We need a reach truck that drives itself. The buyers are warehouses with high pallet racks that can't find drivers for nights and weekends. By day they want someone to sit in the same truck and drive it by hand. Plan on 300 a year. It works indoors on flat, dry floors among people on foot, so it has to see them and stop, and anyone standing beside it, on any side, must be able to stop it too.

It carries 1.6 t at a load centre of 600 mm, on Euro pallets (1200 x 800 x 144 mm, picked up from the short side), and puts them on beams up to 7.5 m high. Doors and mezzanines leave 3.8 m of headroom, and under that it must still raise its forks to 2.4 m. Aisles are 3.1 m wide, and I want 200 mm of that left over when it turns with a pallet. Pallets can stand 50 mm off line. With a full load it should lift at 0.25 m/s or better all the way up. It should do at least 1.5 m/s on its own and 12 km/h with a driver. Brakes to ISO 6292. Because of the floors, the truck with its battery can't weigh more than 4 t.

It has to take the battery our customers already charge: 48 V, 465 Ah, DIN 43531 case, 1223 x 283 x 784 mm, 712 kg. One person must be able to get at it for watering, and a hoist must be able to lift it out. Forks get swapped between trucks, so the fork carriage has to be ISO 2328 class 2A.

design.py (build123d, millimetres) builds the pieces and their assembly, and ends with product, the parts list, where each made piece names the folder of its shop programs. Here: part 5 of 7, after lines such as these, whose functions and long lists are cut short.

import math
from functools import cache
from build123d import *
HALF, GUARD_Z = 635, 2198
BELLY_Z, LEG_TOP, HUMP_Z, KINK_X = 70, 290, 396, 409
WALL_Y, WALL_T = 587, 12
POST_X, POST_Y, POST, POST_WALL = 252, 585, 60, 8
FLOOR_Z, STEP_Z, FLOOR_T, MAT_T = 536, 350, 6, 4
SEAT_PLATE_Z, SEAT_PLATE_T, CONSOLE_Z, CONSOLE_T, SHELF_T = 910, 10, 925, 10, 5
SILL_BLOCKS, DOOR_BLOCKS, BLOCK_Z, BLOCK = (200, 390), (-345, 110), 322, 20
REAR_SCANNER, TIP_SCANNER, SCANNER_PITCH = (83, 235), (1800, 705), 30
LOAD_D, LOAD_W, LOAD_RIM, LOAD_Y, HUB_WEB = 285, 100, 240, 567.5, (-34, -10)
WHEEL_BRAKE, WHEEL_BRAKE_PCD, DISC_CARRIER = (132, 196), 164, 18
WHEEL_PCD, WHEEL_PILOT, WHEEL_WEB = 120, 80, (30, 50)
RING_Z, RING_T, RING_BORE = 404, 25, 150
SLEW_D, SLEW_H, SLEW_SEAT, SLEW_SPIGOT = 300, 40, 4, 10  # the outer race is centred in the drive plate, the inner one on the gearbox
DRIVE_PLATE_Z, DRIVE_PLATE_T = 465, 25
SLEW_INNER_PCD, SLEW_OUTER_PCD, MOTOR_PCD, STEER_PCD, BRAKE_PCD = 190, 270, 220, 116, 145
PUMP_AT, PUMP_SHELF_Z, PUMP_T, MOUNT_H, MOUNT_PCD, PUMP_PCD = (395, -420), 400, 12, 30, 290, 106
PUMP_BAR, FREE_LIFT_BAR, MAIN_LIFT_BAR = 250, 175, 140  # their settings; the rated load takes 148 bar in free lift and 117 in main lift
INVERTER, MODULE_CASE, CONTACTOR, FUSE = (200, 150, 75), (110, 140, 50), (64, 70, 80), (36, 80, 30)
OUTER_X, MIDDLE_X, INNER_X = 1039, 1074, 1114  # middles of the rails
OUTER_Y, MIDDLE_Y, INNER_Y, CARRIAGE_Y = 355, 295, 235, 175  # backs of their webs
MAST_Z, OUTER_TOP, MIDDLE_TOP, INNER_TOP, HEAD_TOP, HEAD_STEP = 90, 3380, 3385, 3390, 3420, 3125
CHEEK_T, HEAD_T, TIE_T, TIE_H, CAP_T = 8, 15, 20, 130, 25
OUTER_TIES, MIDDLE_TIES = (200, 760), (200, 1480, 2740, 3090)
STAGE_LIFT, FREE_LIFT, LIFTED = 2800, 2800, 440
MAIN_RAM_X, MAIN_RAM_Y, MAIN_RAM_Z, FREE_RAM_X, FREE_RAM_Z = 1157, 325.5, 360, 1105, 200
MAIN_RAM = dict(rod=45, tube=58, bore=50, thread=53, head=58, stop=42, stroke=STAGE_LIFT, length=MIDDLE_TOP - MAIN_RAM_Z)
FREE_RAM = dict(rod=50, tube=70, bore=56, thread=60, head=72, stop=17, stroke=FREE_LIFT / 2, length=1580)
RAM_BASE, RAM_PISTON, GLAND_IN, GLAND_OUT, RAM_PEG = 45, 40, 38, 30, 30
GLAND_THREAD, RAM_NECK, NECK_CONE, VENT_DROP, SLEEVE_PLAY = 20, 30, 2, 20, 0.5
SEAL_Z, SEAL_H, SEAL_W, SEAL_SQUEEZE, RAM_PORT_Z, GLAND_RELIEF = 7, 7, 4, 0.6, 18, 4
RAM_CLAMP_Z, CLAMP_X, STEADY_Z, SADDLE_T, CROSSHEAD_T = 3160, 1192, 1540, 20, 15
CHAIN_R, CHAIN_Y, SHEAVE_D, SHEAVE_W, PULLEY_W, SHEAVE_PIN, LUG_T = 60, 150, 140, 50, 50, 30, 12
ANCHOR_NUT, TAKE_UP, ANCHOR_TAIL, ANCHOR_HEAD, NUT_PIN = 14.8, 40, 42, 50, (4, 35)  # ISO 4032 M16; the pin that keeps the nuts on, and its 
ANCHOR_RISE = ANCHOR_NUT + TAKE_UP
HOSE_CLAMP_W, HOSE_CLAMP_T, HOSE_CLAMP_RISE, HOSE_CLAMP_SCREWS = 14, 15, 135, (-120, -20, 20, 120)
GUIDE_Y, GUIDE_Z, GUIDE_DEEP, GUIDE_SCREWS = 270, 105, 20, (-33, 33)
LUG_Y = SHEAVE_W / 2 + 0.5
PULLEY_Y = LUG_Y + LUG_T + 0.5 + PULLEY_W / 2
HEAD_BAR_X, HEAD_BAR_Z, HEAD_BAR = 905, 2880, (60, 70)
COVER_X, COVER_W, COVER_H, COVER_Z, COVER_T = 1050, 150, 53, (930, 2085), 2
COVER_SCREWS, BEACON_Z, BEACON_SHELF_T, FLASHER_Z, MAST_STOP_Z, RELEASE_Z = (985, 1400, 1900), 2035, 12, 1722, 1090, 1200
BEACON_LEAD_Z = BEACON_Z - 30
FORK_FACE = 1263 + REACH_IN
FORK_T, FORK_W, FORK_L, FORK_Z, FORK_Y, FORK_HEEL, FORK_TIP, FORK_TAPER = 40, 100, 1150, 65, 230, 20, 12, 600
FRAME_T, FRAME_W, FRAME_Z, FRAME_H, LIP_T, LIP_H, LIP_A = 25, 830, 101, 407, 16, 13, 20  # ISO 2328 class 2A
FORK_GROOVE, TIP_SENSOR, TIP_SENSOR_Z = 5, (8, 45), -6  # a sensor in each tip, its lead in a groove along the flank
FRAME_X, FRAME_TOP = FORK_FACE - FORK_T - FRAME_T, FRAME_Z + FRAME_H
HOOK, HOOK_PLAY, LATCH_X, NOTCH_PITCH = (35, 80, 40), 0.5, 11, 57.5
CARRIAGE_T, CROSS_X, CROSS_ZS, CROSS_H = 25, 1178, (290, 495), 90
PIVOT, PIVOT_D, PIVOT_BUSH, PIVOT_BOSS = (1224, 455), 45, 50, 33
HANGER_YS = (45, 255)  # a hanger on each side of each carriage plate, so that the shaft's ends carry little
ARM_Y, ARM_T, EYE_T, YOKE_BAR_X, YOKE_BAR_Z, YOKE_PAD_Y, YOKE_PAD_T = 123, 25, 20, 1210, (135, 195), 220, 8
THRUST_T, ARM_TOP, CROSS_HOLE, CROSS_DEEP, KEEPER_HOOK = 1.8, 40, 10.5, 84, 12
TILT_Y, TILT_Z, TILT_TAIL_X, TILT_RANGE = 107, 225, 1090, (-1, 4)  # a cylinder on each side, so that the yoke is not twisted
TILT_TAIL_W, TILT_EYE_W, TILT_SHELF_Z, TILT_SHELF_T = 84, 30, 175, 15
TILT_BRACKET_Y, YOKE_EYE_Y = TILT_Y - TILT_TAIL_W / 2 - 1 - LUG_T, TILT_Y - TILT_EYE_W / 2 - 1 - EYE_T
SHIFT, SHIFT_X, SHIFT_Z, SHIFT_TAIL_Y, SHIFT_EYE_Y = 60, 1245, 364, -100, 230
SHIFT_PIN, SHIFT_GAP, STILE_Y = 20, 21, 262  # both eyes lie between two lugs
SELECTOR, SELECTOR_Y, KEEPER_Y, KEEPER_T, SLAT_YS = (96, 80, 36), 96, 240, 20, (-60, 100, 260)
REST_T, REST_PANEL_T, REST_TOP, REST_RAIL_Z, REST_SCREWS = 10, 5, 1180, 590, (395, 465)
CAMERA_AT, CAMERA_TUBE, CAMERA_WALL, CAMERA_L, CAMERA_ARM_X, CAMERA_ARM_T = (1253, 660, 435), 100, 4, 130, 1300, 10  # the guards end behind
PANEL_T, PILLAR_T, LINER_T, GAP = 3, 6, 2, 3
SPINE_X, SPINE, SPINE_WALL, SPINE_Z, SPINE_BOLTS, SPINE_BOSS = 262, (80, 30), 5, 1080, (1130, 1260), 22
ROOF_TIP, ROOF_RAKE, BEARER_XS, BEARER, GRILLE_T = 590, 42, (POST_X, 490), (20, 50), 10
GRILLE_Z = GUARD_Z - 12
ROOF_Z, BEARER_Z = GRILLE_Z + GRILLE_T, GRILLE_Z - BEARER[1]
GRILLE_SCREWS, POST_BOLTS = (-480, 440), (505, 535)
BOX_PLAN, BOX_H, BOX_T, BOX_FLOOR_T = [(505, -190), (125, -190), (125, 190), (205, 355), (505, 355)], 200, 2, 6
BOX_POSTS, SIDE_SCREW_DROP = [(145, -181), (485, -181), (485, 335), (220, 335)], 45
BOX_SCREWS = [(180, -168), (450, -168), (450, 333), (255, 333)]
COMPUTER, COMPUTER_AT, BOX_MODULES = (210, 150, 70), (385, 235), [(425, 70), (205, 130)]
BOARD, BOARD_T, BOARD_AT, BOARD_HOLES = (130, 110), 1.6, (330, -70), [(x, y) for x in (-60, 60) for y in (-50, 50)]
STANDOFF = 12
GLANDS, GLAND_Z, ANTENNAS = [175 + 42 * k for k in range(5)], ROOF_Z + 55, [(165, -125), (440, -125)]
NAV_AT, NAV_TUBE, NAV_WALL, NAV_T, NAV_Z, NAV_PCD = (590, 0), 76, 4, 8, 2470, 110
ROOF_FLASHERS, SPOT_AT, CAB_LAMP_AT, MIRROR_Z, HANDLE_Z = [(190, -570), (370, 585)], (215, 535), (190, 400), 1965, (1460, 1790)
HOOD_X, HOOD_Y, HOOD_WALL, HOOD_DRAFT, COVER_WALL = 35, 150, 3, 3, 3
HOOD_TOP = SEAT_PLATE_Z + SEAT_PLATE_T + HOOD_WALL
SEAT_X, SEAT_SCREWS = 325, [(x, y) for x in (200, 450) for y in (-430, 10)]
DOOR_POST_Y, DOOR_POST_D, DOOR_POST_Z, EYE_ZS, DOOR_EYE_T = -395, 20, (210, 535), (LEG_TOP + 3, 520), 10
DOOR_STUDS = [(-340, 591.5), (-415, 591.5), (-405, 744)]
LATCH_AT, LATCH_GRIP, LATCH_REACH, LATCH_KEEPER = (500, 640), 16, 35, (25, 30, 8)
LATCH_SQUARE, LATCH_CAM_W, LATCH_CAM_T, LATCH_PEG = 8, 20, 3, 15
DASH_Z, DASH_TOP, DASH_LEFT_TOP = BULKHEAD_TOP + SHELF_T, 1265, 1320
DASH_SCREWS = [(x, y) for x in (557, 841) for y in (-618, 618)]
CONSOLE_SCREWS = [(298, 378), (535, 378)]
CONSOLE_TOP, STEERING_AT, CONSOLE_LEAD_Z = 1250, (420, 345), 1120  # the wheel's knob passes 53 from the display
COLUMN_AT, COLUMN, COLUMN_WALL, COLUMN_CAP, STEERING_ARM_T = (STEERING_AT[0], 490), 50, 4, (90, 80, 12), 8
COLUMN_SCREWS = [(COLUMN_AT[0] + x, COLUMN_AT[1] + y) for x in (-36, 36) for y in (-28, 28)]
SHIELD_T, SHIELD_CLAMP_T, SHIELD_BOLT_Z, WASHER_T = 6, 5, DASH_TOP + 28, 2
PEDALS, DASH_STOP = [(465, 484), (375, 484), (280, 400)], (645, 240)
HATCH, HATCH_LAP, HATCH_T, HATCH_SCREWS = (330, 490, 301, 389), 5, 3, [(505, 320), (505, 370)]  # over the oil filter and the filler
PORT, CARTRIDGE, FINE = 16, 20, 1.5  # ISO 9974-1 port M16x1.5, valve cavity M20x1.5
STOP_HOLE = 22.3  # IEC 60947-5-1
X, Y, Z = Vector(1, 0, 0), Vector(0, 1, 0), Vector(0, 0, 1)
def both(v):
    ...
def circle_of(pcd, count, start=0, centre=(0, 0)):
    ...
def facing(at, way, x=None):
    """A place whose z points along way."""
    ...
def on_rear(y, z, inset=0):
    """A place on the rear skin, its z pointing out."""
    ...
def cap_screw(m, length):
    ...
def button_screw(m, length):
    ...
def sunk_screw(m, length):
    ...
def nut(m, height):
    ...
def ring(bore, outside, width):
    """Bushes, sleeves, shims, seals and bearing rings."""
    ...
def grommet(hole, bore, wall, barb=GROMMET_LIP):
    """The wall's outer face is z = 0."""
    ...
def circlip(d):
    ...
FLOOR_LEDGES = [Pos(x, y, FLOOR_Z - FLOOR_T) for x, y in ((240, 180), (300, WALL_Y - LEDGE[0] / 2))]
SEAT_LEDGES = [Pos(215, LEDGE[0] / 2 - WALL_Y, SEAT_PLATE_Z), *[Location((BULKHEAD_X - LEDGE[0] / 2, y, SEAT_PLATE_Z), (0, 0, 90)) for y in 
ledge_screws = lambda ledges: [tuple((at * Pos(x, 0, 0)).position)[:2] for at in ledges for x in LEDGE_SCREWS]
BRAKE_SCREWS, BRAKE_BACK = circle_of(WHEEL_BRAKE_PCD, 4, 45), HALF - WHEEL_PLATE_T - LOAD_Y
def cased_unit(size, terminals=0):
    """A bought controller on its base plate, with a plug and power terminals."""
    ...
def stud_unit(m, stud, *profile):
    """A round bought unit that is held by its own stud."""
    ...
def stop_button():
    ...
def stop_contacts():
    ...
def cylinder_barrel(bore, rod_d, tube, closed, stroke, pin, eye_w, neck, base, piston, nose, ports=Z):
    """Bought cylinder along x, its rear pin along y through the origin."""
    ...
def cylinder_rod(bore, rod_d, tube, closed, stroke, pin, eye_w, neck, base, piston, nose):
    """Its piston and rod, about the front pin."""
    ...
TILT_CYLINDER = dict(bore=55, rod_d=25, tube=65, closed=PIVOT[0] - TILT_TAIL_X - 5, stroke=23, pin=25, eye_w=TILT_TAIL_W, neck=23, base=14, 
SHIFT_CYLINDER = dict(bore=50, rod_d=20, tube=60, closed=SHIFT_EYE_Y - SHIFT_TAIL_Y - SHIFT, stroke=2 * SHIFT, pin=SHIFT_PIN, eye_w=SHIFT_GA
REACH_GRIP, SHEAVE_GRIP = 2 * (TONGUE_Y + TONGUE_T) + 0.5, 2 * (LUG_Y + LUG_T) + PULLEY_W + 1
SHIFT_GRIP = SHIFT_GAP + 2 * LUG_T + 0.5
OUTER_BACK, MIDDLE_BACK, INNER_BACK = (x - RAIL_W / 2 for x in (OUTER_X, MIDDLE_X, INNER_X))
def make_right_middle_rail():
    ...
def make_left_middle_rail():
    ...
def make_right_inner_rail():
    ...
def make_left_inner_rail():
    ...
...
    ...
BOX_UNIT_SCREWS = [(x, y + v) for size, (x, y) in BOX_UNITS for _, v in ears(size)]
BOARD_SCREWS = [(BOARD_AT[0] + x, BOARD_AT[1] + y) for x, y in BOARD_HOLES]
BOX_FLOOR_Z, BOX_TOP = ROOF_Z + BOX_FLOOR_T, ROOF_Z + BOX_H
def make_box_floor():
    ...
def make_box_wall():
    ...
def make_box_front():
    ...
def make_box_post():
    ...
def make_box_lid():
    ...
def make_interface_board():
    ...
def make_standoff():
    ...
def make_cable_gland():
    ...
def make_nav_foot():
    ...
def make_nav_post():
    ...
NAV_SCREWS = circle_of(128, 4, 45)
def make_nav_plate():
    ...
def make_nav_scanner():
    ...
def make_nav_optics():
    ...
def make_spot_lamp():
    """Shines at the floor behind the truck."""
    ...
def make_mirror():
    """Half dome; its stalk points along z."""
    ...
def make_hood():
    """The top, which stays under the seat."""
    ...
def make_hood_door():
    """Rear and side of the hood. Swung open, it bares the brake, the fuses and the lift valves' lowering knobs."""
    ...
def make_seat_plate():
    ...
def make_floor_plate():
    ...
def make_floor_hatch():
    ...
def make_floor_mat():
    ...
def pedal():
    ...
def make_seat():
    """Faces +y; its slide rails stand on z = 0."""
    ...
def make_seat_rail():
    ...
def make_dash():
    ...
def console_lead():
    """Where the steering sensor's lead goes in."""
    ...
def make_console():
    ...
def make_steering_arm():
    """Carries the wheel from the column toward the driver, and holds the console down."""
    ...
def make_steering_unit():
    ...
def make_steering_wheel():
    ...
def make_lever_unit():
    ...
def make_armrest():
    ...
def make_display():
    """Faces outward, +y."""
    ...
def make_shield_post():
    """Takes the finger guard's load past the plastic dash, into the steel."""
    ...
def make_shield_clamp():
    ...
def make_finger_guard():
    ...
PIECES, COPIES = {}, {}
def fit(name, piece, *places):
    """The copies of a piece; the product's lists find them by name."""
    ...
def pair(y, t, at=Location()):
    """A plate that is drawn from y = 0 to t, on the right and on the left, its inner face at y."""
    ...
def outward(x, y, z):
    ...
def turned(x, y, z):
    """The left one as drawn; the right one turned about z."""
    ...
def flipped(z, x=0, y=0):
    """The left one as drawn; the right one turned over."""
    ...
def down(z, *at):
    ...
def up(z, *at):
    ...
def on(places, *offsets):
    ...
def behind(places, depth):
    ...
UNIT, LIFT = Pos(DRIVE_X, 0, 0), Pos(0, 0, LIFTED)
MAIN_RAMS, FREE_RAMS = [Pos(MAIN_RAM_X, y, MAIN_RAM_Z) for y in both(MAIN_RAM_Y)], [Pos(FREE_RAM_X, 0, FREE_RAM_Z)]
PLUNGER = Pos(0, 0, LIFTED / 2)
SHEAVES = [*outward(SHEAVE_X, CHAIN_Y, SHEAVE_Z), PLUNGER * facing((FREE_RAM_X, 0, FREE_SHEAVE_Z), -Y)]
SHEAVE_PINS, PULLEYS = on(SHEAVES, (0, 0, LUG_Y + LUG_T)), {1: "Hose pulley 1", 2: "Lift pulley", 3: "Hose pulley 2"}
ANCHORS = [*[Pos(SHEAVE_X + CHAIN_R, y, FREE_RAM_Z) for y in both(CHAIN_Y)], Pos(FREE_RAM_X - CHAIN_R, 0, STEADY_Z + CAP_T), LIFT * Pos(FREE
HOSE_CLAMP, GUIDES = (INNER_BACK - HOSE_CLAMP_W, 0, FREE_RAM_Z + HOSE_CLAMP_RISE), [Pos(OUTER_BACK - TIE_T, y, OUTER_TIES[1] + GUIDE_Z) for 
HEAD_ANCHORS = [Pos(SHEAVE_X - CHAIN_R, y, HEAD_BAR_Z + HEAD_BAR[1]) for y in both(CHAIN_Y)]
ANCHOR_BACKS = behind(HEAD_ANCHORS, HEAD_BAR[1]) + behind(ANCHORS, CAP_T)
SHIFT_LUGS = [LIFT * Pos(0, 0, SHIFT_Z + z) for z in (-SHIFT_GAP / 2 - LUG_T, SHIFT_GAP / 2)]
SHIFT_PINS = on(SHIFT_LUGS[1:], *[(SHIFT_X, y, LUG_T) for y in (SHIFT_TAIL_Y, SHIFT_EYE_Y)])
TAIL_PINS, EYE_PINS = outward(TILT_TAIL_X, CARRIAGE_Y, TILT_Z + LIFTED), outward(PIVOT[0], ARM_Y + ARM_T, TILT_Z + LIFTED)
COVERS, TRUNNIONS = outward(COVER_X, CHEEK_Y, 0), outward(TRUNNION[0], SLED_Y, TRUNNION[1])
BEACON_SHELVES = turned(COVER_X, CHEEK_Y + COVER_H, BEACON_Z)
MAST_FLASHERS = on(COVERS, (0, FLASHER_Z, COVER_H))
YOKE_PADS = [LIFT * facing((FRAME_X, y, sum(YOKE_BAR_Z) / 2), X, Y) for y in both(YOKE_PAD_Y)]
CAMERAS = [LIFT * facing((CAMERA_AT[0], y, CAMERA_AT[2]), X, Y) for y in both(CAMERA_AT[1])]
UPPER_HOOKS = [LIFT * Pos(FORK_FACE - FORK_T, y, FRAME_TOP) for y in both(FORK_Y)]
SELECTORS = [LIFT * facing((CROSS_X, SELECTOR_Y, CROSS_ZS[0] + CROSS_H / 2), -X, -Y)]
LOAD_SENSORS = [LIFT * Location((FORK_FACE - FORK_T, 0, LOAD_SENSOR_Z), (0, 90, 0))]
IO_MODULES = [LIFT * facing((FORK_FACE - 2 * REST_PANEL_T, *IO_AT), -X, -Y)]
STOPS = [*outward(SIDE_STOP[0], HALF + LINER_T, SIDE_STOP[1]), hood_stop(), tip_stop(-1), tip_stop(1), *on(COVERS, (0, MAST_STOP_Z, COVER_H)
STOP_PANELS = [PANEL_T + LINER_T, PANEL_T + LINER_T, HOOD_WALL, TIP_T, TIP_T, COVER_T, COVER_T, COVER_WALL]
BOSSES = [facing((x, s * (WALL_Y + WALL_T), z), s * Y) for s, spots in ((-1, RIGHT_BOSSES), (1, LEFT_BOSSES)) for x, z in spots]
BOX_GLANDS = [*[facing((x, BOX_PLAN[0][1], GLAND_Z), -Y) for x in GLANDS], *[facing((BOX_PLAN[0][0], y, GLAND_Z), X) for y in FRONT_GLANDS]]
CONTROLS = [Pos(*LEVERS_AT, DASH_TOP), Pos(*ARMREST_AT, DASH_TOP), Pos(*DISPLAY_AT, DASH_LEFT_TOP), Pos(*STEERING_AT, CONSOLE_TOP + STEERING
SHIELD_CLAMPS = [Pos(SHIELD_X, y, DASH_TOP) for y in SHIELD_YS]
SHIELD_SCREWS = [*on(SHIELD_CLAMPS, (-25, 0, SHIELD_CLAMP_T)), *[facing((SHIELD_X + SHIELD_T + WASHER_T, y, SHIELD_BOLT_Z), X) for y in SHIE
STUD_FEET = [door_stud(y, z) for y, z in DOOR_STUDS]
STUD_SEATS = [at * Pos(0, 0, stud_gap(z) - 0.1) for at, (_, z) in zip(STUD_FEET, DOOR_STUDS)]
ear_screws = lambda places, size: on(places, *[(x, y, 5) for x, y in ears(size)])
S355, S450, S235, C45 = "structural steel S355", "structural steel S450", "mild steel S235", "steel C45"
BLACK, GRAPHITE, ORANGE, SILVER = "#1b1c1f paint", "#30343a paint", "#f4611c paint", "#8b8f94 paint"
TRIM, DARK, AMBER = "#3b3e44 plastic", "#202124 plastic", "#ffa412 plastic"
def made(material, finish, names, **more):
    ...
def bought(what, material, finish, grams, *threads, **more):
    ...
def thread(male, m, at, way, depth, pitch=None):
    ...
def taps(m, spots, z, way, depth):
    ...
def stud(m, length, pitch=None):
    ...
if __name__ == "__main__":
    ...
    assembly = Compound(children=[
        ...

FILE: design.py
        *fit("Ram circlip", circlip(RAM_PEG), *behind(MAIN_RAMS + FREE_RAMS, CAP_T + 0.1)),  # Ram circlip
        *fit("Right middle rail", make_right_middle_rail(), Pos(MIDDLE_X, -MIDDLE_Y, MAST_Z)),  # Right middle rail
        *fit("Left middle rail", make_left_middle_rail(), Location((MIDDLE_X, MIDDLE_Y, MAST_Z), (0, 0, 180))),  # Left middle rail
        *fit("Middle tie", make_middle_tie(), *[Pos(MIDDLE_BACK, 0, z) for z in MIDDLE_TIES]),  # Middle tie
        *fit("Middle cap", make_middle_cap(), *flipped(MIDDLE_TOP + CAP_T / 2)),  # Middle cap
        *fit("Cap bolt", cap_screw(12, 45), *down(MIDDLE_TOP + CAP_T, *[(MAIN_RAM_X, y) for y in both(MAIN_RAM_Y)])),  # Cap bolt
        *fit("Sheave lug", make_sheave_lug(), *[p for y in both(CHAIN_Y) for p in pair(LUG_Y, LUG_T, Pos(0, y, 0))]),  # Sheave lug
        *fit("Sheave", make_sheave(), *SHEAVES),  # Sheave
        *fit("Sheave bush", ring(SHEAVE_PIN, 34, 40), *on(SHEAVES, (0, 0, -20))),  # Sheave bush
        *fit("Hose pulley", make_hose_pulley(), *on(SHEAVES[::2], (0, 0, -PULLEY_Y))),  # Hose pulley
        *fit("Lift pulley", make_lift_pulley(), *on(SHEAVES[1:2], (0, 0, -PULLEY_Y))),  # Lift pulley
        *fit("Sheave pin", make_sheave_pin(), *SHEAVE_PINS),  # Sheave pin
        *fit("Sheave circlip", circlip(SHEAVE_PIN), *behind(SHEAVE_PINS, SHEAVE_GRIP)),  # Sheave circlip
        *fit("Head anchor", chain_anchor(HEAD_BAR[1]), *HEAD_ANCHORS),  # Head anchor
        *fit("Chain anchor", chain_anchor(CAP_T), *ANCHORS),  # Chain anchor
        *fit("Anchor nut", nut(16, ANCHOR_NUT), *[p * Rot(0, 0, 90) for p in ANCHOR_BACKS]),  # Anchor nut
        *fit("Anchor lock nut", nut(16, ANCHOR_NUT), *[p * Rot(0, 0, 90) for p in on(ANCHOR_BACKS, (0, 0, ANCHOR_NUT))]),  # Anchor lock nut
        *fit("Anchor top nut", nut(16, ANCHOR_NUT), *[p * Rot(0, 0, 90) for p in HEAD_ANCHORS + ANCHORS]),  # Anchor top nut
        *fit("Spring pin", ring(2.4, NUT_PIN[0], 28), *[p * facing((14, 0, NUT_PIN[1]), -X, Y) for p in ANCHOR_BACKS]),  # Spring pin
        *fit("Right inner rail", make_right_inner_rail(), Pos(INNER_X, -INNER_Y, MAST_Z)),  # Right inner rail
        *fit("Left inner rail", make_left_inner_rail(), Location((INNER_X, INNER_Y, MAST_Z), (0, 0, 180))),  # Left inner rail
        *fit("Inner foot", make_inner_foot()),  # Inner foot
        *fit("Inner tie", make_inner_tie(), Pos(INNER_BACK, 0, FREE_RAM_Z), Location((INNER_BACK, 0, STEADY_Z), (180, 0, 0))),  # Inner tie
        *fit("Hose clamp", make_hose_clamp(), Location(HOSE_CLAMP), Location(HOSE_CLAMP, (0, 180, 0))),  # Hose clamp
        *fit("Hose clamp screw", button_screw(5, 40), *[Location(HOSE_CLAMP) * facing((-HOSE_CLAMP_W, y, 0), -X) for y in HOSE_CLAMP_SCREWS]),  # Hose clamp screw
        *fit("Hose guide", make_hose_guide(), *GUIDES),  # Hose guide
        *fit("Guide screw", button_screw(5, 30), *[p * facing((-GUIDE_DEEP, y, 0), -X) for p in GUIDES for y in GUIDE_SCREWS]),  # Guide screw
        *fit("Ram steady", make_ram_steady()),  # Ram steady
        *fit("Inner cap", make_inner_cap()),  # Inner cap
        *fit("Crosshead", make_crosshead(), PLUNGER * Pos(FREE_RAM_X, 0, FREE_ROD_TOP)),  # Crosshead
        *fit("Crosshead cheek", make_crosshead_cheek(), *pair(LUG_Y, LUG_T, PLUNGER * Pos(FREE_RAM_X, 0, FREE_ROD_TOP))),  # Crosshead cheek
        *fit("Crosshead bolt", cap_screw(12, 35), PLUNGER * Pos(FREE_RAM_X, 0, FREE_ROD_TOP + CROSSHEAD_T)),  # Crosshead bolt
        *fit("Lamp cover", make_lamp_cover(), *COVERS),  # Lamp cover
        *fit("Cover sleeve", ring(6.4, 12, COVER_H - COVER_T), *on(COVERS, *[(0, z, 0) for z in COVER_SCREWS])),  # Cover sleeve
        *fit("Cover screw", button_screw(6, 60), *on(COVERS, *[(0, z, COVER_H) for z in COVER_SCREWS])),  # Cover screw
        *fit("Cover grommet", grommet(12, 8, COVER_T), *on(COVERS, (0, BEACON_LEAD_Z, COVER_H))),  # Cover grommet
        *fit("Beacon shelf", make_beacon_shelf(), *BEACON_SHELVES),  # Beacon shelf
        *fit("Beacon base", stud_unit(8, 11, (42, 0), (42, 52)), *on(BEACON_SHELVES, (0, 46, 0))),  # Beacon base
        *fit("Beacon lens", dome(82, 66), *on(BEACON_SHELVES, (0, 46, 52))),  # Beacon lens
        *fit("Mast flasher", flasher(46, 26), *MAST_FLASHERS),  # Mast flasher
        *fit("Flasher nut", nut(8, 6.8), *behind(MAST_FLASHERS, COVER_T)),  # Flasher nut
        *fit("Carriage plate", make_carriage_plate(), *pair(CARRIAGE_Y - CARRIAGE_T, CARRIAGE_T, LIFT)),  # Carriage plate
        *fit("Carriage cross", make_carriage_cross(), *[LIFT * Pos(0, 0, z) for z in CROSS_ZS]),  # Carriage cross
        *fit("Anchor lug", make_anchor_lug(), LIFT),  # Anchor lug
        *fit("Tilt bracket", make_tilt_bracket(), *pair(TILT_BRACKET_Y, LUG_T, LIFT)),  # Tilt bracket
        *fit("Tilt shelf", make_tilt_shelf(), *flipped(TILT_SHELF_Z + TILT_SHELF_T / 2 + LIFTED)),  # Tilt shelf
        *fit("Selector valve", cased_unit(SELECTOR), *SELECTORS),  # Selector valve
        *fit("Selector screw", cap_screw(5, 16), *ear_screws(SELECTORS, SELECTOR)),  # Selector screw
        *fit("Pivot bush", ring(PIVOT_D + 0.12, PIVOT_BUSH, CARRIAGE_T), *outward(PIVOT[0], CARRIAGE_Y - CARRIAGE_T, PIVOT[1] + LIFTED), *[p for y in HANGER_YS for p in outward(PIVOT[0], y - CARRIAGE_T / 2, PIVOT[1] + LIFTED)]),  # Pivot bush
        *fit("Tilt cylinder", cylinder_barrel(**TILT_CYLINDER), *[LIFT * Pos(TILT_TAIL_X, y, TILT_Z) for y in both(TILT_Y)]),  # Tilt cylinder
        *fit("Tilt rod", cylinder_rod(**TILT_CYLINDER | dict(eye_w=TILT_EYE_W)), *[LIFT * Pos(PIVOT[0], y, TILT_Z) for y in both(TILT_Y)]),  # Tilt rod
        *fit("Tilt tail pin", make_tilt_tail_pin(), *TAIL_PINS),  # Tilt tail pin
        *fit("Tilt eye pin", make_tilt_eye_pin(), *EYE_PINS),  # Tilt eye pin
        *fit("Pivot shaft", make_pivot_shaft(), LIFT * Pos(PIVOT[0], 0, PIVOT[1])),  # Pivot shaft
        *fit("Yoke arm", make_yoke_arm(), *pair(ARM_Y, ARM_T, LIFT)),  # Yoke arm
        *fit("Cross bolt", cap_screw(10, 80), LIFT * Pos(PIVOT[0], -ARM_Y - ARM_T / 2, PIVOT[1] + ARM_TOP)),  # Cross bolt
        *fit("Thrust shim", ring(PIVOT_D + 0.2, 55, THRUST_T), *outward(PIVOT[0], ARM_Y + ARM_T, PIVOT[1] + LIFTED)),  # Thrust shim
        *fit("Yoke bar", make_yoke_bar(), LIFT),  # Yoke bar
        *fit("Yoke eye", make_yoke_eye(), *pair(YOKE_EYE_Y, EYE_T, LIFT)),  # Yoke eye
        *fit("Shift lug", make_shift_lug(), *SHIFT_LUGS),  # Shift lug

        *fit("Yoke pad", make_yoke_pad(), *YOKE_PADS),  # Yoke pad
        *fit("Pad screw", button_screw(5, 12), *on(YOKE_PADS, *[(x, 0, -PAD_HEADS[1]) for x in PAD_SCREWS])),  # Pad screw
        *fit("Grease nipple", stud_unit(6, 5.5, (4, 0), (4, 3), (2, 4), (2, 6), (3.25, 8), (2, 10.5)), *behind(YOKE_PADS, FRAME_X - YOKE_BAR_X)),  # Grease nipple
        *fit("Shift cylinder", cylinder_barrel(**SHIFT_CYLINDER, ports=Y), LIFT * facing((SHIFT_X, SHIFT_TAIL_Y, SHIFT_Z), X, Y)),  # Shift cylinder
        *fit("Shift rod", cylinder_rod(**SHIFT_CYLINDER), LIFT * facing((SHIFT_X, SHIFT_EYE_Y, SHIFT_Z), X, Y)),  # Shift rod
        *fit("Shift pin", make_shift_pin(), *SHIFT_PINS),  # Shift pin
        *fit("Shift circlip", circlip(SHIFT_PIN), *behind(SHIFT_PINS, SHIFT_GRIP)),  # Shift circlip
        *fit("Fork frame", make_fork_frame(), LIFT),  # Fork frame
        *fit("Hanger", make_hanger(), *[LIFT * Pos(0, v, 0) for y in HANGER_YS for v in both(y)]),  # Hanger
        *fit("Frame lug", make_frame_lug(), *SHIFT_LUGS),  # Frame lug
        *fit("Keeper", make_keeper(), *[LIFT * Pos(0, y, 0) for y in both(KEEPER_Y)]),  # Keeper
        *fit("Fork", make_fork(), *[LIFT * Pos(FORK_FACE, y, FORK_Z) for y in both(FORK_Y)]),  # Fork
        *fit("Latch pin", make_latch_pin(), *on(UPPER_HOOKS, (-LATCH_X, 0, 0))),  # Latch pin
        *fit("Tip sensor", make_tip_sensor(), *[LIFT * facing((FORK_FACE + FORK_L - 1, y, FORK_Z + TIP_SENSOR_Z), X) for y in both(FORK_Y)]),  # Tip sensor
        *fit("Sensor plate", make_sensor_plate(), LIFT),  # Sensor plate
        *fit("Load sensor", cased_unit(LOAD_SENSOR), *LOAD_SENSORS),  # Load sensor
        *fit("Sensor guard", make_sensor_guard(), *LOAD_SENSORS),  # Sensor guard
        *fit("Guard grommet", grommet(8, 5, SENSOR_WALL), LOAD_SENSORS[0] * facing((-SENSOR_GUARD[0] / 2, *SENSOR_LEAD), -X)),  # Guard grommet
        *fit("Sensor screw", cap_screw(5, 16), *ear_screws(LOAD_SENSORS, LOAD_SENSOR)),  # Sensor screw
        *fit("Rest side", make_rest_side(), *pair(REST_Y, REST_T, LIFT)),  # Rest side
        *fit("Rest rail", make_rest_rail(), *[LIFT * Pos(FORK_FACE, 0, z) for z in (REST_RAIL_Z, REST_RAIL_Z + REST_T + REST_CLEAR)]),  # Rest rail
        *fit("Rest slat", make_rest_slat(), *[LIFT * Pos(FORK_FACE - 4, y, REST_RAIL_Z + REST_T) for y in SLAT_YS]),  # Rest slat
        *fit("Rest panel", make_rest_panel(), LIFT),  # Rest panel
        *fit("Rest bolt", cap_screw(10, 25), *[p for z in REST_SCREWS for p in outward(FRAME_X + FRAME_T / 2, REST_Y + REST_T, z + LIFTED)]),  # Rest bolt
        *fit("Fork module", cased_unit(MODULE_CASE), *IO_MODULES),  # Fork module
        *fit("Fork module screw", cap_screw(5, 10), *ear_screws(IO_MODULES, MODULE_CASE)),  # Fork module screw
        *fit("Camera arm", make_camera_arm(), *turned(CAMERA_ARM_X, REST_Y + REST_T, LIFTED)),  # Camera arm
        *fit("Camera guard", make_camera_guard(), *CAMERAS),  # Camera guard
        *fit("Camera", make_camera(), *CAMERAS),  # Camera
        *fit("Camera screw", button_screw(6, 12), *[p * facing((0, -CAMERA_TUBE / 2, z), -Y) for p in CAMERAS for z in both(25)]),  # Camera screw
        *fit("Right panel", make_right_panel()),  # Right panel
        *fit("Left panel", make_left_panel()),  # Left panel
        *fit("Right liner", make_right_liner()),  # Right liner
        *fit("Left liner", make_left_liner()),  # Left liner
        *fit("Panel boss", make_panel_boss(), *BOSSES),  # Panel boss
        *fit("Panel screw", button_screw(8, 25), *behind(BOSSES, WALL_T)),  # Panel screw
        *fit("Door frame", make_door_frame()),  # Door frame
        *fit("Door skirt", make_door_skirt()),  # Door skirt
        *fit("Door eye", make_door_eye(), *on([DOOR_HINGE], *[(0, 0, z) for z in EYE_ZS])),  # Door eye
        *fit("Door washer", ring(21, 37, EYE_ZS[0] - LEG_TOP), DOOR_HINGE * Pos(0, 0, LEG_TOP)),  # Door washer
        *fit("Door stud", make_weld_stud(), *STUD_FEET),  # Door stud
        *fit("Door spacer", ring(7.2, 20, stud_gap(DOOR_STUDS[0][1])), *on(STUD_FEET[:2], (0, 0, -0.1))),  # Door spacer
        *fit("Long door spacer", ring(7.2, 20, stud_gap(DOOR_STUDS[2][1])), *on(STUD_FEET[2:], (0, 0, -0.1))),  # Long door spacer
        *fit("Stud washer", ring(6.4, 18, 1.6), *on(STUD_SEATS, (0, 0, HOOD_WALL))),  # Stud washer
        *fit("Stud nut", nut(6, 5.2), *on(STUD_SEATS, (0, 0, HOOD_WALL + 1.6))),  # Stud nut
        *fit("Hood door", make_hood_door()),  # Hood door
        *fit("Latch housing", make_latch_housing(), door_latch()),  # Latch housing
        *fit("Latch knob", make_latch_knob(), door_latch()),  # Latch knob
        *fit("Latch cam", make_latch_cam(), door_latch() * Pos(0, 0, -LATCH_GRIP)),  # Latch cam
        *fit("Latch screw", button_screw(5, 10), *behind([door_latch()], LATCH_GRIP + LATCH_CAM_T)),  # Latch screw
        *fit("Latch nut", nut(20, 6), *behind([door_latch()], HOOD_WALL)),  # Latch nut
        *fit("Sill", make_sill()),  # Sill
        *fit("Sill screw", button_screw(6, 16), *[on_rear(y, BLOCK_Z) for y in SILL_BLOCKS]),  # Sill screw
        *fit("Pillar", make_pillar()),  # Pillar
        *fit("Pillar spine", make_pillar_spine(), Pos(SPINE_X, PILLAR_T + SPINE[1] / 2 - HALF, SPINE_Z)),  # Pillar spine
        *fit("Spine boss", make_spine_boss(), *[facing((SPINE_X - 15, -WALL_Y - WALL_T, z), -Y) for z in SPINE_BOLTS]),  # Spine boss
        *fit("Pillar liner", make_pillar_liner()),  # Pillar liner
        *fit("Roof band", make_roof_band()),  # Roof band
        *fit("Roof brow", make_roof_brow()),  # Roof brow
        *fit("Rear bearer", make_rear_bearer(), Pos(BEARER_XS[0], 0, BEARER_Z)),  # Rear bearer
        *fit("Front bearer", make_front_bearer(), Pos(BEARER_XS[1], 0, BEARER_Z)),  # Front bearer
        *fit("Spine bolt", cap_screw(12, 40), *[facing((SPINE_X - 15, -WALL_Y, z), Y) for z in SPINE_BOLTS]),  # Spine bolt
        *fit("Post bolt", cap_screw(10, 25), *up(BEARER_Z - GRILLE_T, *[(POST_X, y) for y in POST_BOLTS])),  # Post bolt
        *fit("Roof grille", make_roof_grille()),  # Roof grille
        *fit("Grille screw", button_screw(8, 20), *down(ROOF_Z, *[(x, y) for x in BEARER_XS for y in GRILLE_SCREWS])),  # Grille screw
        *fit("Box floor", make_box_floor()),  # Box floor
        *fit("Box wall", make_box_wall()),  # Box wall
        *fit("Box front", make_box_front()),  # Box front
        *fit("Box post", make_box_post(), *down(BOX_FLOOR_Z, *BOX_POSTS)),  # Box post
        *fit("Box screw", cap_screw(6, 14), *down(BOX_FLOOR_Z, *BOX_SCREWS)),  # Box screw
        *fit("Box lid", make_box_lid()),  # Box lid
        *fit("Lid screw", button_screw(6, 12), *down(BOX_TOP + BOX_T, *BOX_POSTS)),  # Lid screw
        *fit("Box side screw", button_screw(5, 12), *[facing((x, BOX_PLAN[0][1], BOX_TOP - SIDE_SCREW_DROP), -Y) for x, _ in BOX_POSTS[:2]]),  # Box side screw
        *fit("Navigation computer", cased_unit(COMPUTER), Pos(*COMPUTER_AT, BOX_FLOOR_Z)),  # Navigation computer
        *fit("Safety controller", cased_unit(MODULE_CASE), Pos(*BOX_MODULES[0], BOX_FLOOR_Z)),  # Safety controller
        *fit("Converter", cased_unit(MODULE_CASE, 2), Pos(*BOX_MODULES[1], BOX_FLOOR_Z)),  # Converter
        *fit("Box unit screw", cap_screw(5, 10), *down(BOX_FLOOR_Z + 5, *BOX_UNIT_SCREWS)),  # Box unit screw
        *fit("Standoff", make_standoff(), *down(BOX_FLOOR_Z, *BOARD_SCREWS)),  # Standoff
        *fit("Interface board", make_interface_board(), Pos(*BOARD_AT, BOX_FLOOR_Z + STANDOFF)),  # Interface board
        *fit("Board screw", cap_screw(3, 6), *down(BOX_FLOOR_Z + STANDOFF + BOARD_T, *BOARD_SCREWS)),  # Board screw
        *fit("Cable gland", make_cable_gland(), *BOX_GLANDS),  # Cable gland
        *fit("Gland nut", nut(20, 6), *behind(BOX_GLANDS, BOX_T)),  # Gland nut
        *fit("Antenna", stud_unit(8, 12, (30, 0), (30, 22, 6)), *down(BOX_TOP + BOX_T, *ANTENNAS)),  # Antenna
        *fit("Antenna nut", nut(8, 6.8), *up(BOX_TOP, *ANTENNAS)),  # Antenna nut
        *fit("Nav foot", make_nav_foot(), Pos(*NAV_AT, ROOF_Z)),  # Nav foot
        *fit("Nav post", make_nav_post(), Pos(*NAV_AT, ROOF_Z + NAV_T)),  # Nav post
        *fit("Nav plate", make_nav_plate(), Pos(*NAV_AT, NAV_Z)),  # Nav plate
        *fit("Nav foot screw", cap_screw(8, 16), *down(ROOF_Z + NAV_T, *circle_of(NAV_PCD, 4, 45, NAV_AT))),  # Nav foot screw
        *fit("Nav scanner", make_nav_scanner(), Pos(*NAV_AT, NAV_Z + NAV_T)),  # Nav scanner
        *fit("Nav optics", make_nav_optics(), Pos(*NAV_AT, NAV_Z + 96)),  # Nav optics
        *fit("Nav screw", cap_screw(6, 20), *behind(on([Pos(*NAV_AT, NAV_Z)], *[(x, y, 0) for x, y in NAV_SCREWS]), 0)),  # Nav screw
        *fit("Roof flasher", flasher(40, 56), *down(ROOF_Z, *ROOF_FLASHERS)),  # Roof flasher
        *fit("Spot lamp", make_spot_lamp(), Pos(*SPOT_AT, ROOF_Z)),  # Spot lamp
        *fit("Cab lamp", stud_unit(8, 9, (12, 0), (12, 70), (50, 85, 10), (50, 130, 10), (25, 165, 15)), *up(GRILLE_Z, CAB_LAMP_AT)),  # Cab lamp
        *fit("Mirror", make_mirror(), facing((POST_X + POST / 2, POST_Y, MIRROR_Z), X, Z)),  # Mirror
        *fit("Floor plate", make_floor_plate()),  # Floor plate
        *fit("Floor screw", button_screw(8, 20), *down(FLOOR_Z, *ledge_screws(FLOOR_LEDGES))),  # Floor screw
        *fit("Floor mat", make_floor_mat()),  # Floor mat
        *fit("Floor hatch", make_floor_hatch()),  # Floor hatch
        *fit("Hatch screw", button_screw(6, 10), *down(FLOOR_Z + HATCH_T, *HATCH_SCREWS)),  # Hatch screw
        *fit("Pedal", pedal(), *down(FLOOR_Z, *PEDALS)),  # Pedal
        *fit("Pedal screw", button_screw(6, 10), *down(FLOOR_Z + 4, *[(x, y + v) for x, y in PEDALS for v in both(72)])),  # Pedal screw
        *fit("Seat plate", make_seat_plate()),  # Seat plate
        *fit("Seat plate screw", sunk_screw(8, 25), *down(SEAT_PLATE_Z + SEAT_PLATE_T, *ledge_screws(SEAT_LEDGES))),  # Seat plate screw
        *fit("Hood", make_hood()),  # Hood
        *fit("Seat rail", make_seat_rail(), *[Pos(x, 0, HOOD_TOP) for x, _ in SEAT_SCREWS[::2]]),  # Seat rail
        *fit("Seat screw", cap_screw(8, 20), *down(HOOD_TOP + 8, *SEAT_SCREWS)),  # Seat screw
        *fit("Seat", make_seat(), Pos(SEAT_X, 0, HOOD_TOP)),  # Seat
        *fit("Dash", make_dash()),  # Dash
        *fit("Console", make_console()),  # Console
        *fit("Console grommet", grommet(14, 8, COVER_WALL, 0.8), console_lead()),  # Console grommet
        *fit("Column sleeve", ring(8.4, 12, COVER_WALL), *down(CONSOLE_TOP - COVER_WALL, *COLUMN_SCREWS)),  # Column sleeve
        *fit("Steering arm", make_steering_arm()),  # Steering arm
        *fit("Column screw", button_screw(8, 20), *down(CONSOLE_TOP + STEERING_ARM_T, *COLUMN_SCREWS)),  # Column screw
        *fit("Dash screw", button_screw(5, 8), *down(DASH_Z + COVER_WALL, *DASH_SCREWS), *down(CONSOLE_Z + CONSOLE_T + COVER_WALL, *CONSOLE_SCREWS)),  # Dash screw
        *fit("Lever unit", make_lever_unit(), CONTROLS[0]),  # Lever unit
        *fit("Armrest", make_armrest(), CONTROLS[1]),  # Armrest
        *fit("Display", make_display(), CONTROLS[2]),  # Display
        *fit("Steering sensor", make_steering_unit(), CONTROLS[3]),  # Steering sensor
        *fit("Steering wheel", make_steering_wheel(), CONTROLS[3]),  # Steering wheel
        *fit("Control nut", nut(20, 6), *behind(CONTROLS[:3], COVER_WALL), *behind(CONTROLS[3:], STEERING_ARM_T)),  # Control nut
        *fit("Shield post", make_shield_post(), *on(SHIELD_CLAMPS, (-25, 0, DASH_Z - DASH_TOP))),  # Shield post
        *fit("Shield clamp", make_shield_clamp(), *SHIELD_CLAMPS),  # Shield clamp
        *fit("Finger guard", make_finger_guard()),  # Finger guard
        *fit("Shield screw", button_screw(8, 20), *SHIELD_SCREWS),  # Shield screw
        *fit("Shield washer", ring(8.4, 24, WASHER_T), *on(SHIELD_SCREWS[2:], (0, 0, -WASHER_T))),  # Shield washer
        *fit("Shield nut", nut(8, 6.8), *behind(SHIELD_SCREWS[2:], SHIELD_CLAMP_T + SHIELD_T + WASHER_T)),  # Shield nut
        *fit("Stop bezel", make_stop_bezel(), *STOPS[:2]),  # Stop bezel
        *fit("Stop button", stop_button(), *STOPS),  # Stop button
        *fit("Stop label", ring(STOP_HOLE, 60, 1), *STOPS),  # Stop label
        *fit("Stop contacts", stop_contacts(), *[p * Pos(0, 0, -t) for p, t in zip(STOPS, STOP_PANELS)]),  # Stop contacts
        *fit("Release button", stud_unit(22, 14, (14.7, 0), (14.7, 8), (12, 8), (12, 7)), *on(COVERS, (0, RELEASE_Z, COVER_H))),  # Release button
        *fit("Release contacts", stop_contacts(), *on(COVERS, (0, RELEASE_Z, COVER_H - COVER_T))),  # Release contacts
    ])

    GEARBOX, SLEWING = "helical and bevel wheel gearbox 20:1, 1100 N m driving, 2200 N m at an emergency stop", "four-point ball slewing bearing 150 x 300 x 40, sealed"
    TRACTION, PUMPING = "three-phase traction motor 48 V 7.5 kW at 2700 rpm, for up to 4500 rpm, with sensor bearing", "three-phase pump motor 48 V 12 kW at 1800 rpm"
    STEERER, WHEEL_BEARING = "three-phase gear motor 48 V 0.8 kW at 2400 rpm, planetary 30:1, with encoder", "deep groove ball bearing 6308-2RS"
    REACHER, TILTER = "hydraulic cylinder 50/30 x 570, eye ends, 250 bar", "hydraulic cylinder 55/25 x 23 with load-holding valve, eye ends, 250 bar"
    SHIFTER, SEAT = "hydraulic cylinder 50/20 x 120 with position sensor, eye ends, 150 bar", "suspension seat with slide rails and presence switch"
    BEACON, NAVIGATOR = "amber LED beacon 24 V 6 W", "navigation laser scanner 24 V 36 W, 360 degrees"
    STOP, TILLER = "mushroom stop switch for a 22.3 hole, latching, two NC contacts", "steer-by-wire hand wheel with two-channel sensor, 24 V"
    RELEASE = "blue flush push button for a 22.3 hole, two NO contacts"
    brake_taps, anchor = taps(8, circle_of(BRAKE_PCD, 3, 60), 0, -Z, 20), "adjustable leaf chain anchor M16, class 10.9, for BL646"
    fitting = thread(True, 16, (0, 0, 0), -Z, 11, 1.5)
    anchor_thread = lambda plate: thread(True, 16, (0, 0, ANCHOR_RISE), -Z, ANCHOR_RISE + plate + ANCHOR_TAIL)
    CONNECTOR = "battery connector 320 A, EN 1175, with pull handle"
    WHEEL_BRAKER = "spring-applied multi-disc wheel brake 500 N m, 48 V 40 W, its torque set by the coil's current"
    LATCH = "quarter-turn latch with wing knob and detents, M20 housing, grip 16"
    relief = lambda what, bar: bought(f"{what} relief cartridge M20, leak-tight poppet, set to {bar} bar", "steel", "zinc steel", 260, stud(20, 18, 1.5))
    pieces = {
        **made(S355, BLACK, "Bulkhead, Bottom plate, Right wall, Left wall, Post, Post cap, Gusset, Drive plate, Pump shelf, Battery tray, Battery guide, Battery stop, Cylinder lug, Leg tube, Leg web, Rail stop, Wheel plate, Leg nose, Tilt stop"),
        **made(S450, BLACK, "Leg rail"),
        **made(S450, GRAPHITE, "Outer rail, Right middle rail, Left middle rail, Right inner rail, Left inner rail"),
        **made(S235, BLACK, "Steering column, Column cap, Steering arm, Door post, Latch keeper, Carrier bracket, Tip post"),
        **made(S235, BLACK, "Right corner, Left corner, Rear plate, Scanner lip, Grab handle, Riser, Step, Panel block, Ledge, Console plate, Dash plate, Shield post, Right tip roof, Left tip roof, Right tip wall, Left tip wall, Tip floor"),
        **made(S235, BLACK, "Pump plate, Tank stop, Floor plate, Floor hatch, Seat plate, Shield clamp, Roof grille"),
        **made(S235, "zinc steel", "Tank strap, Valve block, Wheel spacer, Stop shim"),
        **made("ductile iron", BLACK, "Load hub, Wheel centre"),
        **made(C45, "blackened steel", "Load axle, Trunnion pin, Sheave pin, Sheave"),
        **made("alloy steel 42CrMo4", "blackened steel", "Reach pin, Tilt tail pin, Tilt eye pin, Shift pin"),
        **made("alloy steel 42CrMo4", "chrome", "Pivot shaft"),
        **made(C45, "steel", "Ring gear"),
        **made("case-hardening steel 16MnCr5", "steel", "Steering pinion"),
        **made("HDPE", "#e6e3d6 plastic", "Tank"),
        **made("aluminium 5052-H32", "aluminium", "Cooling plate"),
        **made(S355, GRAPHITE, "Sled plate, Upright, Sled beam, Sled deck, Tongue, Roller stub, Outer tie, Mast cheek, Head plate, Head beam, Anchor bar, Trunnion boss, Foot boss, Ram foot, Ram saddle, Ram clamp, Clamp block"),
        **made(S355, GRAPHITE, "Middle tie, Middle cap, Sheave lug, Inner foot, Inner tie, Ram steady, Inner cap, Crosshead, Crosshead cheek"),
        **made(S355, GRAPHITE, "Main ram base, Main ram tube, Free ram base, Free ram tube, Carrier lug, Sensor plate"),
        **made(S355, GRAPHITE, "Main ram neck", threads=thread(False, MAIN_RAM["thread"], (0, 0, 0), -Z, GLAND_THREAD + 1, FINE)),
        **made(S355, GRAPHITE, "Free ram neck", threads=thread(False, FREE_RAM["thread"], (0, 0, 0), -Z, GLAND_THREAD + 1, FINE)),
        **made("cast iron", "blackened steel", "Main ram gland", threads=thread(True, MAIN_RAM["thread"], (0, 0, -GLAND_RELIEF), -Z, GLAND_THREAD - GLAND_RELIEF, FINE)),
        **made("cast iron", "blackened steel", "Free ram gland", threads=thread(True, FREE_RAM["thread"], (0, 0, -GLAND_RELIEF), -Z, GLAND_THREAD - GLAND_RELIEF, FINE)),
        **made("cast iron", "steel", "Main ram piston, Free ram piston"),
        **made("hardened shaft steel", "chrome", "Main ram rod, Free ram rod"),
        **made("acetal (POM)", "#e9e6dc plastic", "Yoke pad"),
        **made("phosphor bronze", "bronze", "Slide pad, Head pad"),
        **made("acetal (POM)", DARK, "Hose pulley, Lift pulley, Hose clamp, Hose guide"),
        **made(S235, GRAPHITE, "Lamp cover, Beacon shelf, Rest side, Rest rail, Rest slat, Rest panel, Camera arm, Camera guard, Sensor guard"),
        **made(S355, GRAPHITE, "Carriage plate, Carriage cross, Anchor lug, Tilt shelf, Tilt bracket, Yoke arm, Yoke bar, Yoke eye, Shift lug, Fork frame, Hanger, Frame lug, Keeper"),
        **made(S235, ORANGE, "Right panel, Left panel, Panel boss, Door frame, Door eye, Sill"),
        **made(S355, ORANGE, "Pillar, Pillar spine, Spine boss, Roof band, Roof brow, Rear bearer, Front bearer"),
        **made("ABS", TRIM, "Right liner, Left liner, Door skirt, Hood, Hood door, Dash, Console"),
        **made("ABS", "#9a9da2 plastic", "Pillar liner"),
        **made("ABS", DARK, "Stop bezel"),
        **made(S235, "#4a4f58 paint", "Box floor, Box wall, Box front, Box post, Box lid, Nav foot, Nav post, Nav plate"),
        **made("FR4", "green", "Interface board"),
        **made("rubber", "black rubber", "Floor mat"),
        **made("PC", "clear", "Finger guard"),
        **{name: {"bought": piece.label} for name, piece in PIECES.items() if piece.label.startswith("ISO")},
        **{name: bought(piece.label, "spring steel", "blackened steel", round(piece.volume * 0.00785, 1), flexible=True) for name, piece in PIECES.items() if "circlip" in piece.label},
        **{name: {"bought": "ISO4032 M8"} for name in ("Flasher nut", "Antenna nut", "Shield nut")},
        **{name: bought("lock nut M20x1.5, hexagon 30, 6 thick", "brass", "nickel", 22, thread(False, 20, (0, 0, 0), Z, 6, 1.5)) for name in ("Gland nut", "Control nut", "Latch nut")},
        **{name: {"bought": "ISO4032 M16"} for name in ("Anchor nut", "Anchor lock nut", "Anchor top nut")},  # class 10: a proof load of 165 kN, nine times the free-lift chain's pull
        "Spring pin": bought("spring pin ISO 8752 4 x 28", "spring steel", "blackened steel", 2),
        "Fork": bought("forged fork arm 100 x 40 x 1150, ISO 2328 class 2A, with sensor bore and cable groove, tested to ISO 2330, 1000 kg at 600", "steel", SILVER, round(PIECES["Fork"].volume * 0.00785, -2),
                       thread(False, 16, LATCH_TOP, -Z, FORK_TOP - FRAME_TOP), thread(False, 8, (FORK_L, 0, TIP_SENSOR_Z), -X, 48, 1)),
        "Tip sensor": bought("photoelectric fork-tip sensor M8x1, range 300, 24 V", "steel", "steel", 15, stud(8, TIP_SENSOR[1], 1)),
        "Wheel brake": bought(WHEEL_BRAKER, "steel", "zinc steel", 4900, taps(10, BRAKE_SCREWS, BRAKE_BACK, -Z, 18)),
        "Disc carrier": bought(WHEEL_BRAKER, "steel", "zinc steel", 1900, taps(10, BRAKE_SCREWS, HUB_WEB[1], Z, DISC_CARRIER)),
        "Carrier end": bought("end link with strain relief for a side-mounted hose carrier 20 x 40, R75", "PA6", DARK, 35),
        "Ram tee": bought("tee block with three 24 degree cone ports M16x1.5, 315 bar", "steel", "zinc steel", 680),
        "Ram elbow": bought("swept elbow with swivel nut M16x1.5, 24 degree cone, 315 bar", "steel", "zinc steel", 70, thread(False, 16, (0, 0, 10), Z, 12, 1.5)),
        "Union nut": bought("union nut DIN 3870 M16x1.5 with cutting ring, for 10 mm pipe", "steel", "zinc steel", 20, thread(False, 16, (0, 0, 0), Z, 12, 1.5)),
        "Expander plug": bought("ball expander plug 12 x 13, 350 bar", "steel", "zinc steel", 9),
        "Door washer": {"bought": "ISO7089 M20"},
        "Door stud": bought("weld stud ISO 13918 PT M6 x 20", "mild steel", "steel", 5, thread(True, 6, (0, 0, 20), -Z, 19)),
        "Door spacer": bought("rubber washer 7.2 x 20 x 2", "rubber", "black rubber", 1),
        "Long door spacer": bought("rubber washer 7.2 x 20 x 6", "rubber", "black rubber", 2),
        "Stud washer": bought("large washer ISO7093 M6, 18 x 1.6", "steel", "zinc steel", 3),
        "Stud nut": {"bought": "ISO4032 M6"},
        "Latch housing": bought(LATCH, "zinc", BLACK, 35, stud(20, 15, 1.5)),
        "Latch knob": bought(LATCH, "zinc", BLACK, 40, thread(False, 5, (0, 0, -LATCH_GRIP - LATCH_CAM_T), Z, 12)),
        "Latch cam": bought("straight cam 35 for a quarter-turn latch, square 8", "steel", "zinc steel", 19),
        "Column sleeve": bought("spacer sleeve 8.4 x 12 x 3", "steel", "zinc steel", 1.4),
        "Console grommet": bought("rubber grommet for a 14 mm hole, 14 x 8, 3 mm panel", "rubber", "black rubber", 1, flexible=True),
        "Lock pin": bought("drop pin 12 x 32 with knob and ball detent", "steel", "zinc steel", 70),
        "Grease nipple": bought("grease nipple DIN 71412 M6", "steel", "zinc steel", 3, stud(6, 5.5)),
        "Check valve": bought("non-return valve M16x1.5 with face seal and 24 degree cone, 315 bar", "steel", "zinc steel", 70, fitting),
        "Safety terminals": bought("sealed terminal box with keyed plugs, 24 poles, 24 V", "PA6", "#e8c21a plastic", 220),
        "Main guide ring": bought("split guide ring 50 x 47 x 15, filled PTFE", "PTFE", "brown", 9, flexible=True),
        "Free guide ring": bought("split guide ring 56 x 53 x 15, filled PTFE", "PTFE", "brown", 10, flexible=True),
        "Safety scanner": bought("safety laser scanner 24 V 7 W, 275 degrees", "aluminium", DARK, 1150, taps(6, [(0, y) for y in both(SCANNER_PITCH)], 0, Z, 14)),
        "Load tyre": bought("press-on polyurethane tyre 285 x 100 on a steel band, 240 bore", "polyurethane", "#a87a45 plastic", 4600),
        "Drive tyre": bought("press-on polyurethane tyre 350 x 140 on a steel band, 280 bore", "polyurethane", "#a87a45 plastic", 10500),
        "Wheel bearing outer": bought(WHEEL_BEARING, "steel", "steel", 390),
        "Wheel bearing inner": bought(WHEEL_BEARING, "steel", "steel", 240),
        "Wheel shim": bought("pack of shim rings DIN 988 40 x 50, 2.4 thick, picked to suit", "steel", "steel", 13),
        "Gearbox": bought(GEARBOX, "cast iron", BLACK, 42000, taps(10, circle_of(SLEW_INNER_PCD, 8, 22.5), RING_Z, -Z, 20)),
        "Gearbox output": bought(GEARBOX, "steel", "steel", 9000, taps(12, circle_of(WHEEL_PCD, 6), WHEEL_WEB[0], -Z, 21)),
        "Gearbox bevel shaft": bought(GEARBOX, "steel", "steel", 2500),
        "Gearbox input": bought(GEARBOX, "steel", "steel", 800),
        "Slewing ring inner": bought(SLEWING, "steel", "steel", 6000),
        "Slewing ring outer": bought(SLEWING, "steel", "steel", 7300, taps(10, circle_of(SLEW_OUTER_PCD, 8, 22.5), SLEW_H, -Z, 24)),
        "Traction motor": bought(TRACTION, "steel", BLACK, 33000),
        "Traction cowl": bought(TRACTION, "aluminium", "aluminium", 3000, brake_taps),
        "Traction rotor": bought(TRACTION, "steel", "steel", 16000),
        "Brake": bought("spring-applied brake 60 N m, for up to 4500 rpm, 24 V 50 W, bore 30", "steel", "zinc steel", 7000),
        "Steering motor": bought(STEERER, "steel", BLACK, 9500),
        "Steering shaft": bought(STEERER, "steel", "steel", 500),
        "Index switch": bought("inductive proximity switch M12, range 4, 24 V", "brass", "nickel", 60, stud(12, DRIVE_PLATE_T, 1)),
        "Rubber mount": bought("rubber mount 40 x 30, M8 both ends", "rubber", "black rubber", 70, taps(8, [(0, 0)], 0, Z, 13), taps(8, [(0, 0)], MOUNT_H, -Z, 13)),
        "Pump motor": bought(PUMPING, "steel", BLACK, 42000, taps(10, circle_of(PUMP_PCD, 2), -8, Z, 24)),
        "Pump cowl": bought(PUMPING, "aluminium", "aluminium", 3000),
        "Pump rotor": bought(PUMPING, "steel", "steel", 21000),
        "Pump": bought("gear pump 22 cm3, 250 bar, SAE A flange", "aluminium", "aluminium", 4200),
        "Suction pipe": bought("suction pipe 25 with strainer", "steel", "zinc steel", 350),
        "Breather": bought("filler and breather cap with dipstick, spigot 25", "PA6", DARK, 90),
        "Oil filter": bought("return line filter 80 l/min with diffuser pipe 25 x 300", "PA6", DARK, 600),
        "Tank grommet": bought("NBR grommet for a 32 mm hole and a 25 mm pipe, 5 mm wall", "rubber", "black rubber", 5, flexible=True),
        "Cover grommet": bought("rubber grommet for a 12 mm hole, 12 x 8, 2 mm panel", "rubber", "black rubber", 1, flexible=True),
        "Guard grommet": bought("rubber grommet for an 8 mm hole, 8 x 5, 5 mm panel", "rubber", "black rubber", 1, flexible=True),
        "Shield washer": bought("large washer ISO7093 M8, 24 x 2", "steel", "zinc steel", 6),
        "Cartridge valve": bought("three-way proportional cartridge valve M20 with load check and hand knob for emergency lowering, leak-tight when shut, 24 V 30 W, 250 bar", "steel", "zinc steel", 620, stud(20, 18, 1.5)),
        "Relief valve": relief("pump", PUMP_BAR),
        "Free lift relief": relief("port", FREE_LIFT_BAR),
        "Main lift relief": relief("port", MAIN_LIFT_BAR),
        "Port plug": bought("port plug ISO 9974-4 M16x1.5 with its seal, 400 bar", "steel", "zinc steel", 22, stud(16, 12, 1.5)),
        "Pressure sensor": bought("pressure sensor 400 bar, M16x1.5, 24 V", "steel", "steel", 70, fitting),
        "Hose stud": bought("24 degree cone stud fitting M16x1.5 with face seal", "steel", "zinc steel", 55, fitting),
        "Burst valve": bought("hose-burst valve M16x1.5 with face seal and 24 degree cone", "steel", "zinc steel", 60, fitting, thread(True, 16, (0, 0, 22), -Z, 14, 1.5)),
        "Inverter": bought("AC motor inverter 48 V 450 A with CAN and two coil drivers", "aluminium", "aluminium", 2900),
        "Main controller": bought("vehicle controller 24 V with two CAN buses and valve drivers", "aluminium", DARK, 700),
        "Steering servo": bought("steering servo drive 48 V 50 A with CAN", "aluminium", "aluminium", 900),
        "Contactor": bought("main contactor 48 V 400 A, coil 24 V", "PA6", DARK, 650),
        "Main fuse": bought("fuse holder with strip fuse 355 A 80 V", "PA6", DARK, 130),
        "Branch fuses": bought("twin fuse holder with fuses 50 A and 15 A, 80 V", "PA6", DARK, 110),
        "Horn": bought("horn 24 V 20 W", "steel", BLACK, 220, stud(8, 14)),
        "Fan": bought("fan 120 x 25, 24 V 6 W", "PA6", DARK, 180),
        "Battery": bought("lead-acid traction battery 48 V 465 Ah, DIN 43531", "steel", "#26282c paint", 712000),

        "Battery socket": bought(CONNECTOR, "PA6", DARK, 350),
        "Battery plug": bought(CONNECTOR, "PA6", DARK, 400),
        "Reach buffer": bought("rubber buffer 38 x 30, M10", "rubber", "black rubber", 65, stud(10, 14)),
        "Wire encoder": bought("draw-wire encoder 10 m, CAN, 24 V", "aluminium", DARK, 700),
        "Reach cylinder": bought(REACHER, "steel", BLACK, 5800),
        "Reach rod": bought(REACHER, "steel", "chrome", 4300),
        "Tilt cylinder": bought(TILTER, "steel", BLACK, 2200),
        "Tilt rod": bought(TILTER, "steel", "chrome", 800),
        "Shift cylinder": bought(SHIFTER, "steel", BLACK, 2300),
        "Shift rod": bought(SHIFTER, "steel", "chrome", 950),
        "Junction box": bought("junction box with CANopen Safety input module, 24 V", "aluminium", BLACK, 2200, taps(6, [(0, v) for v in both(110)], 0, Z, 14)),
        "Roller": bought("sealed mast roller bearing 45 x 107.7 x 26", "steel", "steel", 1400),
        "Main rod wiper": bought("press-in rod wiper 45 x 53 x 7, polyurethane", "TPU", "blue", 4),
        "Free rod wiper": bought("press-in rod wiper 50 x 58 x 7, polyurethane", "TPU", "blue", 5),
        "Main piston seal": bought("piston seal 50 x 42 x 7, polyurethane U-cup, 400 bar", "TPU", "blue", 4),
        "Free piston seal": bought("piston seal 56 x 48 x 7, polyurethane U-cup, 400 bar", "TPU", "blue", 5),
        "Sheave bush": bought("wrapped composite bush 30 x 34 x 40", "steel", "steel", 58),
        "Pivot bush": bought("wrapped composite bush 45 x 50 x 25", "steel", "steel", 68),
        "Thrust shim": bought("pack of shim rings DIN 988 45 x 55, 1.8 thick, picked to suit", "steel", "steel", 11),
        "Pad shim": bought("shim ring DIN 988 25 x 35, 0.5 thick, picked to set the side play", "steel", "steel", 2),
        "Bonded seal": bought("bonded seal M12, 12.7 x 18 x 1.5, nitrile, 400 bar", "steel", "zinc steel", 1),
        "Head anchor": bought(anchor + ", long", "steel", "blackened steel", 560, anchor_thread(HEAD_BAR[1])),
        "Chain anchor": bought(anchor, "steel", "blackened steel", 490, anchor_thread(CAP_T)),
        "Cover sleeve": bought("spacer sleeve 6.4 x 12 x 51", "steel", "zinc steel", 33),
        "Beacon base": bought(BEACON, "PA6", DARK, 200, stud(8, 11)),
        "Beacon lens": bought(BEACON, "PC", AMBER, 70),
        "Mast flasher": bought("amber LED flasher 24 V 3 W, flat", "PC", AMBER, 110, stud(8, 10)),
        "Roof flasher": bought("amber LED flasher 24 V 3 W, tall", "PC", AMBER, 150, stud(8, 10)),
        "Selector valve": bought("6/2 selector valve 24 V 30 W with port reliefs set to 150 bar", "steel", "zinc steel", 1500),
        "Latch pin": bought("spring index plunger M16, pin 15", "steel", "zinc steel", 110, thread(True, 16, (0, 0, FORK_TOP - FRAME_TOP), -Z, 24)),
        "Load sensor": bought("pallet presence sensor, laser, 24 V", "aluminium", DARK, 300),
        "Fork module": bought("CANopen Safety input and output module with inclinometer, 24 V", "aluminium", DARK, 600),
        "Camera": bought("3D time-of-flight camera 24 V 10 W", "aluminium", DARK, 800, *[thread(False, 6, (0, 4 - CAMERA_TUBE / 2, z), Y, 12) for z in both(25)]),
        "Navigation computer": bought("fanless vehicle computer with WLAN, 24 V 45 W", "aluminium", "aluminium", 2200),
        "Safety controller": bought("safety controller 24 V, 16 two-channel inputs, CAN", "PA6", "#e8c21a plastic", 500),
        "Converter": bought("DC/DC converter 48 V to 24 V 500 W with output fuses", "aluminium", "aluminium", 1200),
        "Standoff": bought("male-female hexagon standoff M3 x 12 + 4.5, brass", "brass", "brass", 2.6, stud(3, 4.5), taps(3, [(0, 0)], STANDOFF, -Z, 7)),
        "Cable gland": bought("cable gland M20x1.5, 7 to 13 mm", "PA6", DARK, 12, stud(20, 10, 1.5)),
        "Antenna": bought("WLAN puck antenna", "ABS", DARK, 90, stud(8, 12)),
        "Nav scanner": bought(NAVIGATOR, "aluminium", "#2a62b8 paint", 2100, taps(6, NAV_SCREWS, 0, Z, 14)),
        "Nav optics": bought(NAVIGATOR, "PC", "#5a1c1c plastic", 300),
        "Spot lamp": bought("blue floor spot lamp 24 V 6 W on its stand", "aluminium", DARK, 550, stud(8, 9)),
        "Cab lamp": bought("work lamp 24 V 15 W on its stalk", "aluminium", DARK, 500, stud(8, 9)),
        "Mirror": bought("half-dome mirror 180", "ABS", DARK, 350, stud(8, 8)),
        "Pedal": bought("floor pedal with Hall sensor, 24 V", "steel", "black rubber", 650),
        "Seat": bought(SEAT, "foam", "#2b2d31 fabric", 17000),
        "Seat rail": bought(SEAT, "steel", BLACK, 800),
        "Lever unit": bought("fingertip lever unit with four levers, key switch and CAN, 24 V", "PA6", DARK, 800, stud(20, 14, 1.5)),
        "Armrest": bought("padded armrest 380 x 124", "foam", DARK, 700, stud(20, 14, 1.5)),
        "Display": bought("operator display with keypad and CAN, 24 V 8 W", "ABS", DARK, 1100, stud(20, 14, 1.5)),
        "Steering sensor": bought(TILLER, "PA6", DARK, 450, stud(20, 14, 1.5)),
        "Steering wheel": bought(TILLER, "PA6", DARK, 500),
        "Stop button": bought(STOP, "PA6", "red plastic", 28, stud(22, 14, 1.5)),
        "Stop contacts": bought(STOP, "PA6", "grey plastic", 32, thread(False, 22, (0, 0, 0), -Z, 13, 1.5)),
        "Stop label": bought("yellow emergency stop legend plate 60", "PVC", "#f2c200 plastic", 4),
        "Release button": bought(RELEASE, "PA6", "#2a62b8 plastic", 25, stud(22, 14, 1.5)),
        "Release contacts": bought(RELEASE, "PA6", "grey plastic", 32, thread(False, 22, (0, 0, 0), -Z, 13, 1.5)),
    }

    rollers = lambda k: ", ".join(f"{name} {k}-{k + 3}" for name in ("Roller stub", "Roller", "Roller circlip", "Pad shim", "Slide pad"))
    anchored = lambda ks: ", ".join(f"{name} {ks}" for name in ("Anchor nut", "Anchor lock nut", "Anchor top nut", "Spring pin"))
